Subject: Tile nippers for our tiling range

Hello,

We need a tile nipper: a one-hand tool, like pliers, that bites small pieces off ceramic tile and glass. Tilers use it to fit a tile round a pipe, and to break off a strip at a scored line. Our trade counters and DIY shops should sell about 60,000 a year.

It has to take tile and glass from 4 to 8 mm thick, with biting edges at least 14 mm long. A hard squeeze is 300 N, with the hand centred 30 mm in from the handle ends. That must give at least 1,500 N at the edges, and nothing may bend or work loose, even when only a corner of the edge has hold. Users should also be able to bite the rim of a tile that runs back alongside the tool.

The edges should stay sharp through a year of regular trade use, as nobody regrinds them. They should meet in line within 0.2 mm, or glass shells off. They must not strike each other when the tile gives way.

For the hand: no more than 125 mm across the open handle ends, and at least 10 mm between the grips when shut, so that skin isn't nipped. The empty tool should shut with under 10 N at the handle ends and open again by itself. For pouch and hanging card, keep it under 220 mm long when shut and under 360 g. It will live in wet buckets, grout dust and vans, so it needs protection against rust.

We want to pay no more than €4.00 ex works. The maker is a general hand-tool works with plastic moulding, machining, presswork, forging, welding and brazing, heat treatment, cold heading and painting. It has the usual outside suppliers for castings, springs, fasteners, sintered parts and plating.

Could you send us a design?

Regards,
Purchasing, tiling tools

## Design

**What the bite asks of the levers**

1,500 N from a 300 N hand is 5:1. With a tenth allowed for friction it is about 5.6:1. With the hand 140 mm from the pivot, the edges must lie within 140 / 5.6 = 25 mm of it. I put them at 22 mm:

- Bite: 300 × 140 / 22 = 1,909 N before friction.
- Pivot load: 1,909 + 300 = 2,209 N.
- Worst case: the same bite on one corner of the edge, which also twists the levers.

An 8 mm tile needs room to enter. With a 2 mm gap when shut and a 25° swing, the open gap is 2 × (22 sin 12.5° + 1 × cos 12.5°) = 11.5 mm. The tool is 22.5 + 170.5 = 193 mm long. Stretching it to 220 mm would widen the open handles from 112 to about 124 mm, right at the limit, for force that isn't needed.

**Which way the edges lie**

| Choice | Kept | Weighed against it | Why it loses |
|---|---|---|---|
| Leverage | Two crossed levers, one pivot | Compound linkage | More pivots and links to pay for, when one pivot already gives 1,909 N |
| Edge direction | Parallel to the pivot | Lengthwise, as on side cutters | Lengthwise edges stand at an angle on thick tile and touch only at their inner ends. A 14 mm edge starting 12 mm out gets 42,000 / 26 = 1,615 N at its far end before friction |
| Edge position | Standing out to one side | Centred on the joint | A centred 16 mm edge reaches only 8 mm to the side, and the rivet head stands 8.65 mm out |
| Closing stop | Steel posts between the handles | Edges or grips meeting | Carbide would strike carbide, or skin would be nipped |
| Handles | Slim steel in a soft sleeve | Bare steel of the same outside size | Adds about 76 g, which uses up all the room under the 360 g limit |

The side-standing edge runs from 1 mm behind the joint face to 15 mm in front of it. Its outer 6 mm clears the rivet head, so a tile can run back past the joint. This has two costs. The levers are no longer alike, so each needs its own dies. Every bite also twists them.

**Carrying the twist**

The bite is centred 7 mm in front of the joint face. The front lever's 6 mm plate has its middle 3 mm out on that side, so it sees 1,909 × 4 = 7.6 N·m. The back lever's jaw has to reach across the joint. Its 9.5 mm plate has its middle 4.75 mm behind the face, so it sees 1,909 × 11.75 = 22.4 N·m. That is why the back plate is thicker. A 5 mm cove at the root of its jaw shoulder softens the corner.

In plain bending, the back lever is weakest where its joint recess begins, 24 mm behind the pivot. It is 4.5 mm thick and about 12 mm deep there, less draft and corner radii: 300 × 116 / 100 mm³ = about 350 MPa. Twist and corners raise the peak, to an estimated 820 MPa in a corner bite. Hardened C45 at about 45 HRC should yield near 1,200 MPa.

**A pivot that is tight in one lever and free in the other**

A plain rivet would clamp both levers when it is set. This one has a shoulder. Its 5.5 mm knurled stem is pressed into the back lever, and the shoulder takes the setting force. The front lever turns on a 6.94 mm journal in a 7 mm hole. The journal is 6.05 mm long in a 6 mm plate. With ±0.01 mm on the journal and ±0.025 mm on the plate, the end play is 0.015 to 0.085 mm.

Mean shear in the stem is 2,209 / 23.8 mm² = 93 MPa, so bending from the twist governs. A thicker pivot would eat into the front lever's wall to the throat, which is only 3.6 mm. It is needed all the same, because a corner bite at 0.085 mm end play leaves this one no reserve: its diameters have to be worked out for that case, and the throat and edges moved out to keep the wall, at the cost of some bite. The thicker rivet isn't in the model yet, and release waits for it.

**Edges that outlast glaze**

Glaze and the quartz in tile blunt hardened steel, so each jaw carries a carbide tip of 16 × 5 × 3 mm. Carbide is used only there, which keeps cost down. The edge is blunt, at about 63°, so that it does not chip. The bite pushes the tip onto the floor of its step: 1,909 N / 40 mm² = 48 MPa, in compression.

**Opening, closing and stopping**

A barrel spring sits over two posts 41 mm behind the pivot. Its end coils have a 7.0 mm bore and grip 7.2 mm post roots. Its wire is stainless, because blackened spring steel would rust in wet buckets. That costs about a tenth of the force: it presses with about 4.5 N open and 12.5 N shut, so shutting takes 12.5 × 41 / 168 = 3.1 N at the handle ends.

The posts butt when the edges are still 2 mm apart. A full squeeze on the empty tool puts 42,000 / 42 = 1,000 N on them. At the other end of travel, a rib on the front lever meets a flat on the back lever. This keeps the spring compressed and on its posts.

**How each piece is made at 60,000 tools a year**

| Piece | Material | Process | What the process asks |
|---|---|---|---|
| Front and back lever | C45 steel, black paint | Drop-forged, milled, brazed, hardened | 5° draft, rounded corners, 1 mm of stock on the joint face |
| Rivet | 23MnB4, blackened | Cold-headed, skin-hardened, ground | Small head, radii in the inside corners, soft tail |
| Grip, 2 | Soft PVC | Moulded on a loose mandrel | Even 1.5 mm wall, vent at the end |
| Tip, 2 | Tungsten carbide K30 | Bought, ground | Plain prism with flat braze faces |
| Spring | Stainless spring steel, bare | Bought | Closed end coils |

Cutting a lever from plate would need 24.5 mm stock for the back one, most of it milled away. Forging puts the metal where the jaw needs it, and the volume pays for two sets of dies. Joint face, hole and stop are milled in one set-up, because alignment depends on them.

**Order of assembly**

1. Braze the tips into the soft levers with copper, then harden and temper the levers. Hone the front hole.
2. Lay the front lever on the back one, press the rivet in to its shoulder and spin the tail over. Limit the riveter's force, because the shoulder's land is only 10.5 mm².
3. Paint the riveted tool, then spray water-resistant grease into the joint, thinned so that it creeps in. Oil would wash out in wet buckets.
4. Push the grips on warm, with glue.
5. Squeeze the spring and let it go over the posts.
6. Check gap, alignment and return, and bite a sample tile.

**Check against the brief**

| Target | Verdict |
|---|---|
| Tile and glass 4 to 8 mm | Met: gap 11.5 mm open, 2 mm shut |
| Edge at least 14 mm | Met: 16 mm |
| 1,500 N from 300 N | Met by calculation: 1,909 N before friction, about 1,720 N with a tenth off for it. Edges moved out for the thicker rivet must stay within 25 mm of the pivot |
| Nothing bends or loosens, corner bites included | Not met: the rivet has no reserve at the largest end play and must change first; then to be tested |
| Tile running back alongside | Met: 6 mm of edge clears the rivet head |
| Sharp for a year | To be tested |
| Edges in line within 0.2 mm | Not shown: true as drawn, not assured in production. The tolerances from hole to edge, with the pivot's play and tilt, must be added up before release, then pairs tested |
| Edges never strike | Met: 2 mm apart at the stop |
| Open handles within 125 mm | Met: 112 mm |
| 10 mm between shut grips | Met: 12 mm at the rims, more beyond |
| Shuts under 10 N, reopens | Met by calculation: 3.1 N; return checked on every tool |
| Under 220 mm | Met: 193 mm |
| Under 360 g | Met: rated 324 g; the pieces come to about 283 g |
| Rust protection | To be tested: paint outside, water-resistant grease on the joint faces and stainless wire in the spring, since oil and blackening alone would be too little for wet buckets |
| €4.00 ex works | Not costed; served by forging, one rivet, small tips and moulded grips. Needs a full costing, with suppliers' prices, before release |

Weak spots I accept, except the two marked open:

- The edges are not dressed after brazing and hardening, so misaligned pairs must be caught at the final check. Open: if the tolerances add up to more than 0.2 mm, the edges must be ground after hardening.
- The front hole's centre is only about one hole diameter from the throat.
- A corner bite above roughly 440 N of hand force would bend the necks.
- Fatigue life is only estimated, at about 30,000 corner bites at full squeeze. Open: it must be compared with the bites of regular trade use and proved by cycling; if it falls short, the necks must be thickened.
- The tip's step is open at both ends, and its braze land is narrow.

design.py (build123d, millimetres) builds the pieces and their assembly, and ends with product, the parts list, where each made piece names the folder of its shop programs. Its other words: bodies: what moves as one, the first standing still; joins: how the copies of a body hold; joints: a tree, each at 0 in the pose drawn; flexible: thin and springy; stops: copies that meet at the end of a range; springs: their two ends; order: each copy with the way it comes from, and how far; show: about six seconds of the product at work; stands: false if it is held, hung or bolted down; set: formed after fitting; yearly: how many are made in a year; spec: the ratings, loads, sizes and flows of such a product; tolerances: datums, sizes and fits that matter, by piece.

FILE: design.py
"""Tile nipper, 8 inch: two forged levers with carbide tips, a rivet, a barrel spring and two vinyl grips."""
from functools import cache
from math import cos, pi, radians, sin, tan

from build123d import *


# Levers, drawn closed: the rivet is the z axis, the lap face is z = 0, the jaw lies toward +x and +y
SWING = 25  # from closed to open
SHANK_Z, PLATE = 4.5, 6  # from the lap to the outer face, at the grip and at the rivet
DRAFT = 5
EDGE_R, BLEND_R = 0.8, 1.5
STOCK = 1  # left by the dies on the faces that are milled
RIM_X, NOSE_X, JAW_Y = -51, 22.5, 22
NOSE_R, NOSE_Y = 2, JAW_Y + 0.1
FORGED_NOSE_X = NOSE_X + 2 * STOCK
FAR, WIDE = FORGED_NOSE_X + 5, JAW_Y + 5  # cuts run out to here
SHANK_INSIDE, CROTCH = (-60, -8.4, 0), (-11.2, -0.8, 13)  # x, y, radius
OUTLINE = [(-60, -17.9, 0), (7.6, -12.2, 15.5), (7.6, 10.6, 5), (15.5, 10.6, 3.5), (18, 1, 2.5), (FORGED_NOSE_X, 1, 2.5),
           (FORGED_NOSE_X, JAW_Y, 0), (-3, JAW_Y, 16), CROTCH, SHANK_INSIDE]
RAMP_X, LAP_X, RAMP_R = -38, -24, 5
SWELL_X, SWELL_R = -10, 100  # the front lever's outer face rises gently from the ramp to here
JAW_X, JAW_RUN, JAW_Z, JAW_R = 11.5, 6, 15, 9.5
BACK_PLATE, BOSS_X, BOSS_RUN = 9.5, -10.5, 4  # the back lever is thicker at the rivet, since its jaw reaches across the lap and twists it
CRANK_X, CRANK_RUN, CRANK_R = 9, 7, 3  # the back lever's outer face steps in behind its jaw
SHOULDER_ANGLE, SHOULDER_AT = 36, 15  # the lap's end toward the jaw, which stands clear of the other lever
SHOULDER_R, ROOT_R = 5, 0.5  # a wide cove under the shoulder, where the neck is most stressed, and the other milled roots
PANEL = [(-4.4, 9, 1.2), (4.6, 7.4, 2), (6, 12, 3), (9.6, 13.6, 1.5), (9.6, 19.2, 3), (-1.2, 19.2, 10)]
PANEL_DEPTH, PANEL_DRAFT = 0.7, 35

# Opening stop: the milled end of a rib on the front lever meets a flat on the back lever's neck
STOP_ANGLE, STOP_AT, STOP_BREAK = 5, 11.2, 0.6  # both faces, from the rivet, and the chamfer that clears the rib's root
STOP_Y, STOP_L, STOP_DEPTH = 10.5, 14, 3.6  # the flat's middle, and the length and depth of its cut
RIB_X, RIB_Y, RIB_H = (-35, -9.5), (-12.7, -6.5), 3

# Closing stop: the spring's posts stand square to the shanks and butt at y = 0
POST_X, POST_D, POST_END_D, POST_H, POST_R = -41, 7.2, 5.5, 6.2, 2.5  # as forged: tapered, and rounded so that a coil slides off the end
SHANK = Vector(CROTCH[:2]) - Vector(SHANK_INSIDE[:2])
POST = Pos(Vector(CROTCH[:2]) + SHANK * (POST_X - CROTCH[0]) / SHANK.X) * Rot(0, 0, Vector(1, 0).get_angle(SHANK))

# Sections of handle and grip: x, y of the middle, width, thickness, corner radius
HANDLE = [(-65, -14.1, 8.9, 8.2, 1.9), (-79, -16, 8.5, 8, 2.3), (-93, -17.6, 8.4, 7.9, 2.6), (-107, -17.5, 8.4, 7.8, 2.7),
          (-121, -15.7, 8.2, 7.8, 2.8), (-135, -13.8, 7.9, 7.8, 2.9), (-149, -13.6, 7.8, 7.8, 3), (-163, -15.5, 7.8, 7.8, 3.1)]
HANDLE_END = [(-165, -15.8, 7, 7, 2.9), (-167, -15.6, 4.6, 4.6, 1.9), (-168.3, -15.3, 2, 2, 0.8)]
GRIP_WALL, GRIP_DRAFT = 1.5, 1.5
GRIP_RIM = [(RIM_X, -12.1, 11.5, 10.3, 2.1), (RIM_X - 0.2, -12.1, 12.1, 10.9, 2.4), (RIM_X - 0.7, -12.2, 12.4, 11.2, 2.6)]
GRIP_END = [(-165, -15.8, 10.2, 10.2, 4.5), (-167, -15.7, 8.1, 8.1, 3.7), (-169, -15.4, 4.9, 4.9, 2.2), (-170.5, -15.3, 2.4, 2.4, 1.1)]
VENT_D, VENT_L = 1.2, 5  # through the drip point: left by the mandrel's pin, it lets the air out as the grip goes on

# Carbide tips, brazed into a step in each jaw under the paint
GAP = 2  # between the edges when closed
TIP_T, TIP_H, TIP_L = 3, 5, JAW_Z + STOCK
BACK_BEVEL = (0.5, 1.5)
BRAZE = 0.05
EDGE_X, EDGE_Y = NOSE_X - BACK_BEVEL[0], GAP / 2
SEAT_X, SEAT_Y = NOSE_X - TIP_T - BRAZE, EDGE_Y + TIP_H + BRAZE
BEVEL_Y = SEAT_Y + 1  # the tip's 45 degree bevel runs on through the steel to here
BEVEL_X = EDGE_X - (BEVEL_Y - EDGE_Y)

# Rivet: the shoulder between journal and stem takes the setting force, and the journal's length sets the end play
HEAD_D, HEAD_RIM, HEAD_H, HEAD_R = 11.5, 1.8, 2.6, 0.6
BORE_D, TAIL_D, SINK = 7, 5.5, 0.2  # its holes in front and back lever, and their countersinks
PLAY, END_PLAY = 0.06, 0.05  # of the front lever, whose honed hole runs on the ground journal
JOURNAL_TOL, PLATE_TOL = 0.01, 0.025  # plus or minus, on the two lengths that set the end play
SET_D, SET_RIM, SET_H, NECK_R = 10, 1.6, 2.4, 0.2  # the spun head, and the radius in each inside corner

# Spring
WIRE, END_D, BELLY_D, BOW = 0.8, 8.6, 12, 5.5  # the end coils grip the roots of the posts
ACTIVE_COILS, END_PITCH = 7, 0.9  # and one closed coil at each end
FREE_LENGTH = 38  # in stainless wire, presses with about 4.5 N open and 12.5 N closed
SEAT = Rot(0, 0, SWING / 2) * POST
FITTED_LENGTH = -2 * SEAT.position.Y

PIVOT_Z = 56.1
SQUEEZE_N, HAND_ARM = 300, 140


def rounded(corners):
    """A face with the corners (x, y, radius)."""
    with BuildSketch(mode=Mode.PRIVATE) as sketch:
        Polygon(*[corner[:2] for corner in corners], align=None)
        for x, y, radius in corners:
            if radius:
                fillet(sketch.vertices().sort_by_distance((x, y))[0], radius)
    return sketch.face()


def section(x, y, width, thick, radius, draft):
    """A rounded section across the handle, drafted both ways from the parting."""
    side, z = width / 2, thick / 2
    top = side - z * tan(radians(draft))
    corners = [(side, 0, 0), (top, z, radius), (-top, z, radius), (-side, 0, 0), (-top, -z, radius), (top, -z, radius)]
    return Plane.YZ.offset(x) * Pos(y, 0) * rounded(corners)


def creases(part):
    """The sharp edges of a part, without its parting line."""
    normals = {}
    for face in part.faces():
        for edge in face.edges():
            normals.setdefault(edge, []).append(face.normal_at(edge @ 0.5))
    return [edge for edge, n in normals.items() if n[0].get_angle(n[-1]) > 3 * DRAFT]


def wall(angle, distance):
    """An upright plane that faces away from the rivet; its y runs along it, clockwise."""
    normal = Vector(1, 0).rotate(Axis.Z, angle)
    return Plane(normal * distance, x_dir=(0, 0, 1), z_dir=normal)


def stop_wall(side):
    """The face of the opening stop on this lever."""
    return wall(180 + STOP_ANGLE if side > 0 else 180 - STOP_ANGLE - SWING, STOP_AT)


def lap_end(side):
    """The corners of the lap's end toward the handle. On the front lever it goes round the rib."""
    stop = stop_wall(side)
    rib = [stop.origin + stop.y_dir * (y - stop.origin.Y) / stop.y_dir.Y for y in (-JAW_Y, RIB_Y[1] + STOCK)]
    return (rib if side > 0 else [Vector(LAP_X, -JAW_Y)]) + [Vector(LAP_X, 0)]


@cache
def make_forging(side):
    """A lever as forged. Its jaw stands out to side: 1 away from the lap, -1 across it."""
    jaw = [(JAW_X, side * PLATE, BLEND_R), (JAW_X + JAW_RUN, side * JAW_Z, 0), (FAR, side * JAW_Z, 0)]
    lap = [(FAR, -STOCK, 0), (LAP_X, -STOCK, RAMP_R), (RAMP_X, -SHANK_Z, RAMP_R), (RIM_X, -SHANK_Z, 0)]
    swell = [(RIM_X, SHANK_Z, 0), (RAMP_X, SHANK_Z, SWELL_R), (SWELL_X, PLATE, SWELL_R)]
    boss = [(RIM_X, -PLATE, 0), (RIM_X, SHANK_Z, 0), (BOSS_X, SHANK_Z, RAMP_R), (BOSS_X + BOSS_RUN, BACK_PLATE, CRANK_R)]
    crank = [(CRANK_X, BACK_PLATE, CRANK_R), (CRANK_X + CRANK_RUN, STOCK, CRANK_R), (FAR, STOCK, 0)]
    side_view = swell + jaw + lap if side > 0 else boss + crank + jaw[::-1]
    with BuildPart() as lever:
        # Head and shank: the drafted outline, cut to the side view
        extrude(rounded(OUTLINE), JAW_Z, taper=DRAFT)
        mirror(about=Plane.XY)
        extrude(Plane.XZ * rounded(side_view), WIDE, both=True, mode=Mode.INTERSECT)
        if side < 0:
            with BuildPart(mode=Mode.SUBTRACT):  # the lap, sunk between ramp and shoulder
                extrude(Plane.XZ * rounded(lap + [(RIM_X, -JAW_Z, 0), (FAR, -JAW_Z, 0)]), WIDE, both=True)
                shoulder, reach = wall(SHOULDER_ANGLE, SHOULDER_AT - 2 * STOCK), 3 * WIDE
                slope = [(-STOCK, -reach, 0), (-STOCK, -2 * STOCK, BLEND_R), (-PLATE, 0, BLEND_R), (-PLATE, BLEND_R, 0), (-JAW_Z, BLEND_R, 0), (-JAW_Z, -reach, 0)]
                extrude(Plane(shoulder.origin, shoulder.x_dir, -shoulder.y_dir) * rounded(slope), reach, both=True, mode=Mode.INTERSECT)
        # The jaw's rounded back, and the die's corner radii
        flank = lever.faces().sort_by(Axis((0, 0, 0), (0, 0, side)))[-1]
        fillet(flank.edges().sort_by(Axis.Y)[-1], JAW_R)
        fillet([edge for edge in creases(lever.part) if edge.center().X > RIM_X + 1], EDGE_R)
        # Handle and spring post
        for rows in (HANDLE, HANDLE_END):
            loft([lever.faces().sort_by(Axis.X)[0], *[section(*row, DRAFT) for row in rows]])
        post = [(0, -1, 0), (POST_D / 2, -1, 0), (POST_D / 2, 0, 0), (POST_END_D / 2, POST_H - POST_D / 2 * tan(radians(DRAFT)), POST_R), (0, POST_H, 0)]
        revolve(POST * rounded(post), Axis.Y.located(POST))
        if side > 0:  # the sunk panel, and the stop's rib
            extrude(Plane.XY.offset(PLATE) * -rounded(PANEL), PANEL_DEPTH, taper=PANEL_DRAFT, mode=Mode.SUBTRACT)
            with BuildPart() as rib:
                extrude(-rounded([(RIB_X[i], RIB_Y[k], BLEND_R) for i, k in ((0, 0), (1, 0), (1, 1), (0, 1))]), RIB_H, taper=DRAFT)
                fillet(rib.edges().group_by(Axis.Z)[0], EDGE_R)
    return lever.part


def make_lever(side, plate, hole):
    """The forging with its lap, stop, hole, post end, nose, tip seat and bevel milled."""
    with BuildPart() as lever:
        add(make_forging(side))
        with BuildPart(mode=Mode.SUBTRACT) as lap:
            end = lap_end(side)
            with BuildSketch():
                Polygon(*end, (LAP_X, WIDE), (FAR, WIDE), (FAR, -JAW_Y), align=None)
            extrude(amount=JAW_Z, dir=(0, 0, -1))
            shoulder = wall(SHOULDER_ANGLE, SHOULDER_AT)
            split(bisect_by=shoulder, keep=Keep.BOTTOM)
            fillet(lap.edges().sort_by_distance(shoulder.origin)[0], SHOULDER_R)
            fillet([lap.edges().sort_by_distance((a + b) / 2)[0] for a, b in zip(end, end[1:])], ROOT_R)
        if side < 0:
            flat = [(-STOCK, -STOP_BREAK - STOCK, 0), (STOP_BREAK, 0, 0), (STOP_DEPTH, 0, ROOT_R), (STOP_DEPTH, STOCK, 0), (-STOCK, STOCK, 0)]
            extrude(stop_wall(side) * Pos(0, STOP_Y) * Rot(90, 0, 0) * rounded(flat), STOP_L / 2, both=True, mode=Mode.SUBTRACT)
        for face in (Plane.YX, Plane.XY.offset(plate)):
            with Locations(face):
                Cone(hole / 2, hole / 2 + 2 * SINK, 2 * SINK, mode=Mode.SUBTRACT)
        Hole(hole / 2)
        with BuildSketch():
            with Locations((POST_X, STOCK)):
                Rectangle(2 * POST_D, 2 * STOCK)
            add(rounded([(BEVEL_X, 0, 0), (FAR, 0, 0), (FAR, FAR, 0), (JAW_X, FAR, 0), (JAW_X, NOSE_Y, 0), (NOSE_X, NOSE_Y, NOSE_R),
                         (NOSE_X, SEAT_Y, 0), (SEAT_X, SEAT_Y, ROOT_R), (SEAT_X, EDGE_Y + EDGE_X - SEAT_X, 0), (BEVEL_X, BEVEL_Y, 0)]))
        extrude(amount=TIP_L, both=True, mode=Mode.SUBTRACT)
    return lever.part


def make_front_lever():
    return make_lever(1, PLATE, BORE_D)


def make_back_lever():
    return make_lever(-1, BACK_PLATE, TAIL_D)


def make_tip():
    """A ground carbide brazing tip with a chisel edge."""
    inside, foot = NOSE_X - TIP_T, EDGE_Y + TIP_H
    with BuildPart() as tip:
        with BuildSketch() as profile:
            Polygon((EDGE_X, EDGE_Y), (NOSE_X, EDGE_Y + BACK_BEVEL[1]), (NOSE_X, foot), (inside, foot),
                    (inside, EDGE_Y + EDGE_X - inside), align=None)
            chamfer(profile.vertices().sort_by_distance((inside, foot))[0], ROOT_R)
        extrude(amount=TIP_L / 2, both=True)
    return tip.part


def make_grip_body():
    """The grip's outside: rim, sleeve and drip point."""
    sleeve = [(x, y, w + 2 * GRIP_WALL, t + 2 * GRIP_WALL, r + GRIP_WALL) for x, y, w, t, r in HANDLE]
    with BuildPart() as body:
        loft([section(*row, GRIP_DRAFT) for row in GRIP_RIM])
        for rows in (sleeve, GRIP_END):
            loft([body.faces().sort_by(Axis.X)[0], *[section(*row, GRIP_DRAFT) for row in rows]])
    return body.part


def make_vent():
    """The pin at the mandrel's end, which reaches as far out of the grip as into it."""
    return Plane.YZ.offset(GRIP_END[-1][0]) * Pos(GRIP_END[-1][1], 0) * Cylinder(VENT_D / 2, 2 * VENT_L, mode=Mode.PRIVATE)


def make_grip():
    with BuildPart() as grip:
        add(make_grip_body())
        add([make_forging(1), make_vent()], mode=Mode.SUBTRACT)
    return grip.part


def make_rivet():
    """Its knurled stem is pressed into the back lever up to the shoulder, so that setting it leaves the front lever free."""
    under, journal, tail = PLATE + END_PLAY, (BORE_D - PLAY) / 2, TAIL_D / 2
    head_rim, set_rim = (HEAD_D / 2, under + HEAD_RIM), (SET_D / 2, -BACK_PLATE - SET_RIM)
    with BuildPart() as rivet:
        with BuildSketch(Plane.XZ) as half:
            with BuildLine():
                Polyline(head_rim, (HEAD_D / 2, under), (journal, under), (journal, 0), (tail, 0), (tail, -BACK_PLATE),
                         (SET_D / 2, -BACK_PLATE), set_rim)
                axis = Line((0, -BACK_PLATE - SET_H), (0, under + HEAD_H))
                TangentArc(axis @ 0, set_rim, tangent=(1, 0))
                TangentArc(axis @ 1, head_rim, tangent=(1, 0))
            make_face()
            for radius, corners in ((HEAD_R, [head_rim, set_rim]), (NECK_R, [(journal, under), (tail, 0), (tail, -BACK_PLATE)])):
                fillet([half.vertices().sort_by_distance(corner)[0] for corner in corners], radius)
        revolve(axis=Axis.Z)
    return rivet.part


def make_spring():
    """A right-hand barrel spring as it sits: squeezed, and bowed by the spread of the handles."""
    turns, points = ACTIVE_COILS + 2, []
    for angle in range(0, 360 * turns + 1, 30):
        turn = angle / 360 - turns / 2
        along = max(-1, min(1, 2 * turn / ACTIVE_COILS))  # from one closed coil to the other
        radius = (BELLY_D - WIRE - (BELLY_D - END_D) * abs(along) ** 3) / 2
        rise = (turn - along * turns / 2) * END_PITCH - along * WIRE / 2
        coil = Pos(-BOW * cos(pi / 2 * along), 0, (1 + along) * FITTED_LENGTH / 2) * Rot(0, SEAT.orientation.Z * sin(pi / 2 * along), 0)
        points.append((coil * Rot(0, 0, angle) * Pos(-radius, 0, rise)).position)
    with BuildPart() as spring:
        with BuildLine():
            helix = Spline(points)
        with BuildSketch(Plane(helix @ 0, z_dir=helix % 0)):
            Circle(WIRE / 2)
        sweep(is_frenet=True)
    return spring.part


if __name__ == "__main__":
    pivot = Pos(0, 0, PIVOT_Z) * Rot(90, 0, 0)
    front, back = pivot * Rot(0, 0, SWING / 2), pivot * Rot(180, 0, 0) * Rot(0, 0, SWING / 2)
    tip, grip, offset_z = make_tip(), make_grip(), JAW_Z - TIP_L / 2
    assembly = Compound(children=[
        back * make_back_lever(),  # Back lever-1
        front * make_front_lever(),  # Front lever-1
        back * Pos(0, 0, -offset_z) * tip,  # Tip-1
        front * Pos(0, 0, offset_z) * tip,  # Tip-2
        back * grip,  # Grip-1
        front * grip,  # Grip-2
        pivot * make_rivet(),  # Rivet-1
        Pos(SEAT.position.X, 0, PIVOT_Z + SEAT.position.Y) * make_spring(),  # Spring-1
    ])

product = {
    "name": "Tile nipper, 8 inch",
    "yearly": 60000,
    "pieces": {
        "Back lever": {"folder": "back_lever", "material": "steel C45", "finish": "black paint"},
        "Front lever": {"folder": "front_lever", "material": "steel C45", "finish": "black paint"},
        "Tip": {"bought": "carbide brazing tip K30, 16 x 5 x 3, ground", "material": "tungsten carbide", "finish": "black paint", "grams": 2.7},  # bought bare, and painted with its lever
        "Grip": {"folder": "grip", "material": "PVC", "finish": "#f62a36 plastic", "flexible": True},  # soft, plasticised PVC
        "Rivet": {"folder": "rivet", "material": "bolt steel 23MnB4", "finish": "blackened steel", "set": True},
        "Spring": {"bought": f"stainless barrel compression spring, wire {WIRE}, outer {BELLY_D}, ends {END_D}, free length {FREE_LENGTH}, {ACTIVE_COILS} active coils",
                   "material": "stainless spring steel", "finish": "stainless steel", "grams": 1.1, "flexible": True},
    },
    "bodies": {"back": ["Back lever-1", "Tip-1", "Grip-1", "Rivet-1"], "front": ["Front lever-1", "Tip-2", "Grip-2"]},
    "joins": [["Tip-1", "Back lever-1", "braze"], ["Tip-2", "Front lever-1", "braze"],  # with copper, in the furnace, before the levers are hardened
              ["Grip-1", "Back lever-1", "glue"], ["Grip-2", "Front lever-1", "glue"], ["Rivet-1", "Back lever-1", "stake"]],
    "joints": [{"name": "squeeze", "type": "hinge", "on": "back", "moves": "front", "at": [0, 0, PIVOT_Z], "axis": [0, 1, 0], "range": [0, SWING]}],
    "stops": [{"joint": "squeeze", "at": at, "between": ["Front lever-1", "Back lever-1"]} for at in (0, SWING)],
    "springs": [{"copy": "Spring-1", "from": ["back", [SEAT.position.X, 0, PIVOT_Z - SEAT.position.Y]], "to": ["front", [SEAT.position.X, 0, PIVOT_Z + SEAT.position.Y]]}],
    "order": [
        {"group": "back", "steps": [{"put": ["Back lever-1"]}, {"put": ["Tip-1"], "from": [1, 0, 0], "travel": 10}]},
        {"group": "front", "steps": [{"put": ["Front lever-1"]}, {"put": ["Tip-2"], "from": [1, 0, 0], "travel": 10}]},
        {"put": ["@back"]}, {"put": ["@front"], "from": [0, -1, 0], "travel": 30},
        {"put": ["Rivet-1"], "from": [0, -1, 0], "travel": 25},  # the riveted tool is then painted, and its joint greased
        {"put": ["Grip-1", "Grip-2"], "from": [-1, 0, 0], "travel": 130},  # warm, so that they follow the handles' curve
        {"put": ["Spring-1"], "from": [-1, 0, 0], "travel": 25},  # squeezed short, and let go over the posts
    ],
    "show": [{"move": {"squeeze": to}, "seconds": 1.5} for to in (SWING, 0, SWING, 0)],
    "stands": False,
    "tolerances": {
        "Rivet": {"datums": [[HEAD_D / 2 - HEAD_R, 0, PLATE + END_PLAY], [(BORE_D - PLAY) / 2, 0, PLATE / 2]],
                  "features": [{"at": [(BORE_D + TAIL_D) / 4, 0, 0], "place": JOURNAL_TOL}]},
        "Front lever": {"datums": [[-HEAD_D / 2, 0, 0], [BORE_D / 2, 0, PLATE / 2]],
                        "features": [{"at": [HEAD_D / 2 - HEAD_R, 0, PLATE], "place": PLATE_TOL}]},
    },
    "spec": {"grams": 324,
             "work": [{"drive": "squeeze", "by": "hand", "out": "squeeze", "travel": SWING, "newtons": SQUEEZE_N * HAND_ARM}],  # N mm at the rivet, for 1,900 N between the edges
             "loads": [{"joint": "squeeze", "newtons": SQUEEZE_N}]},
}
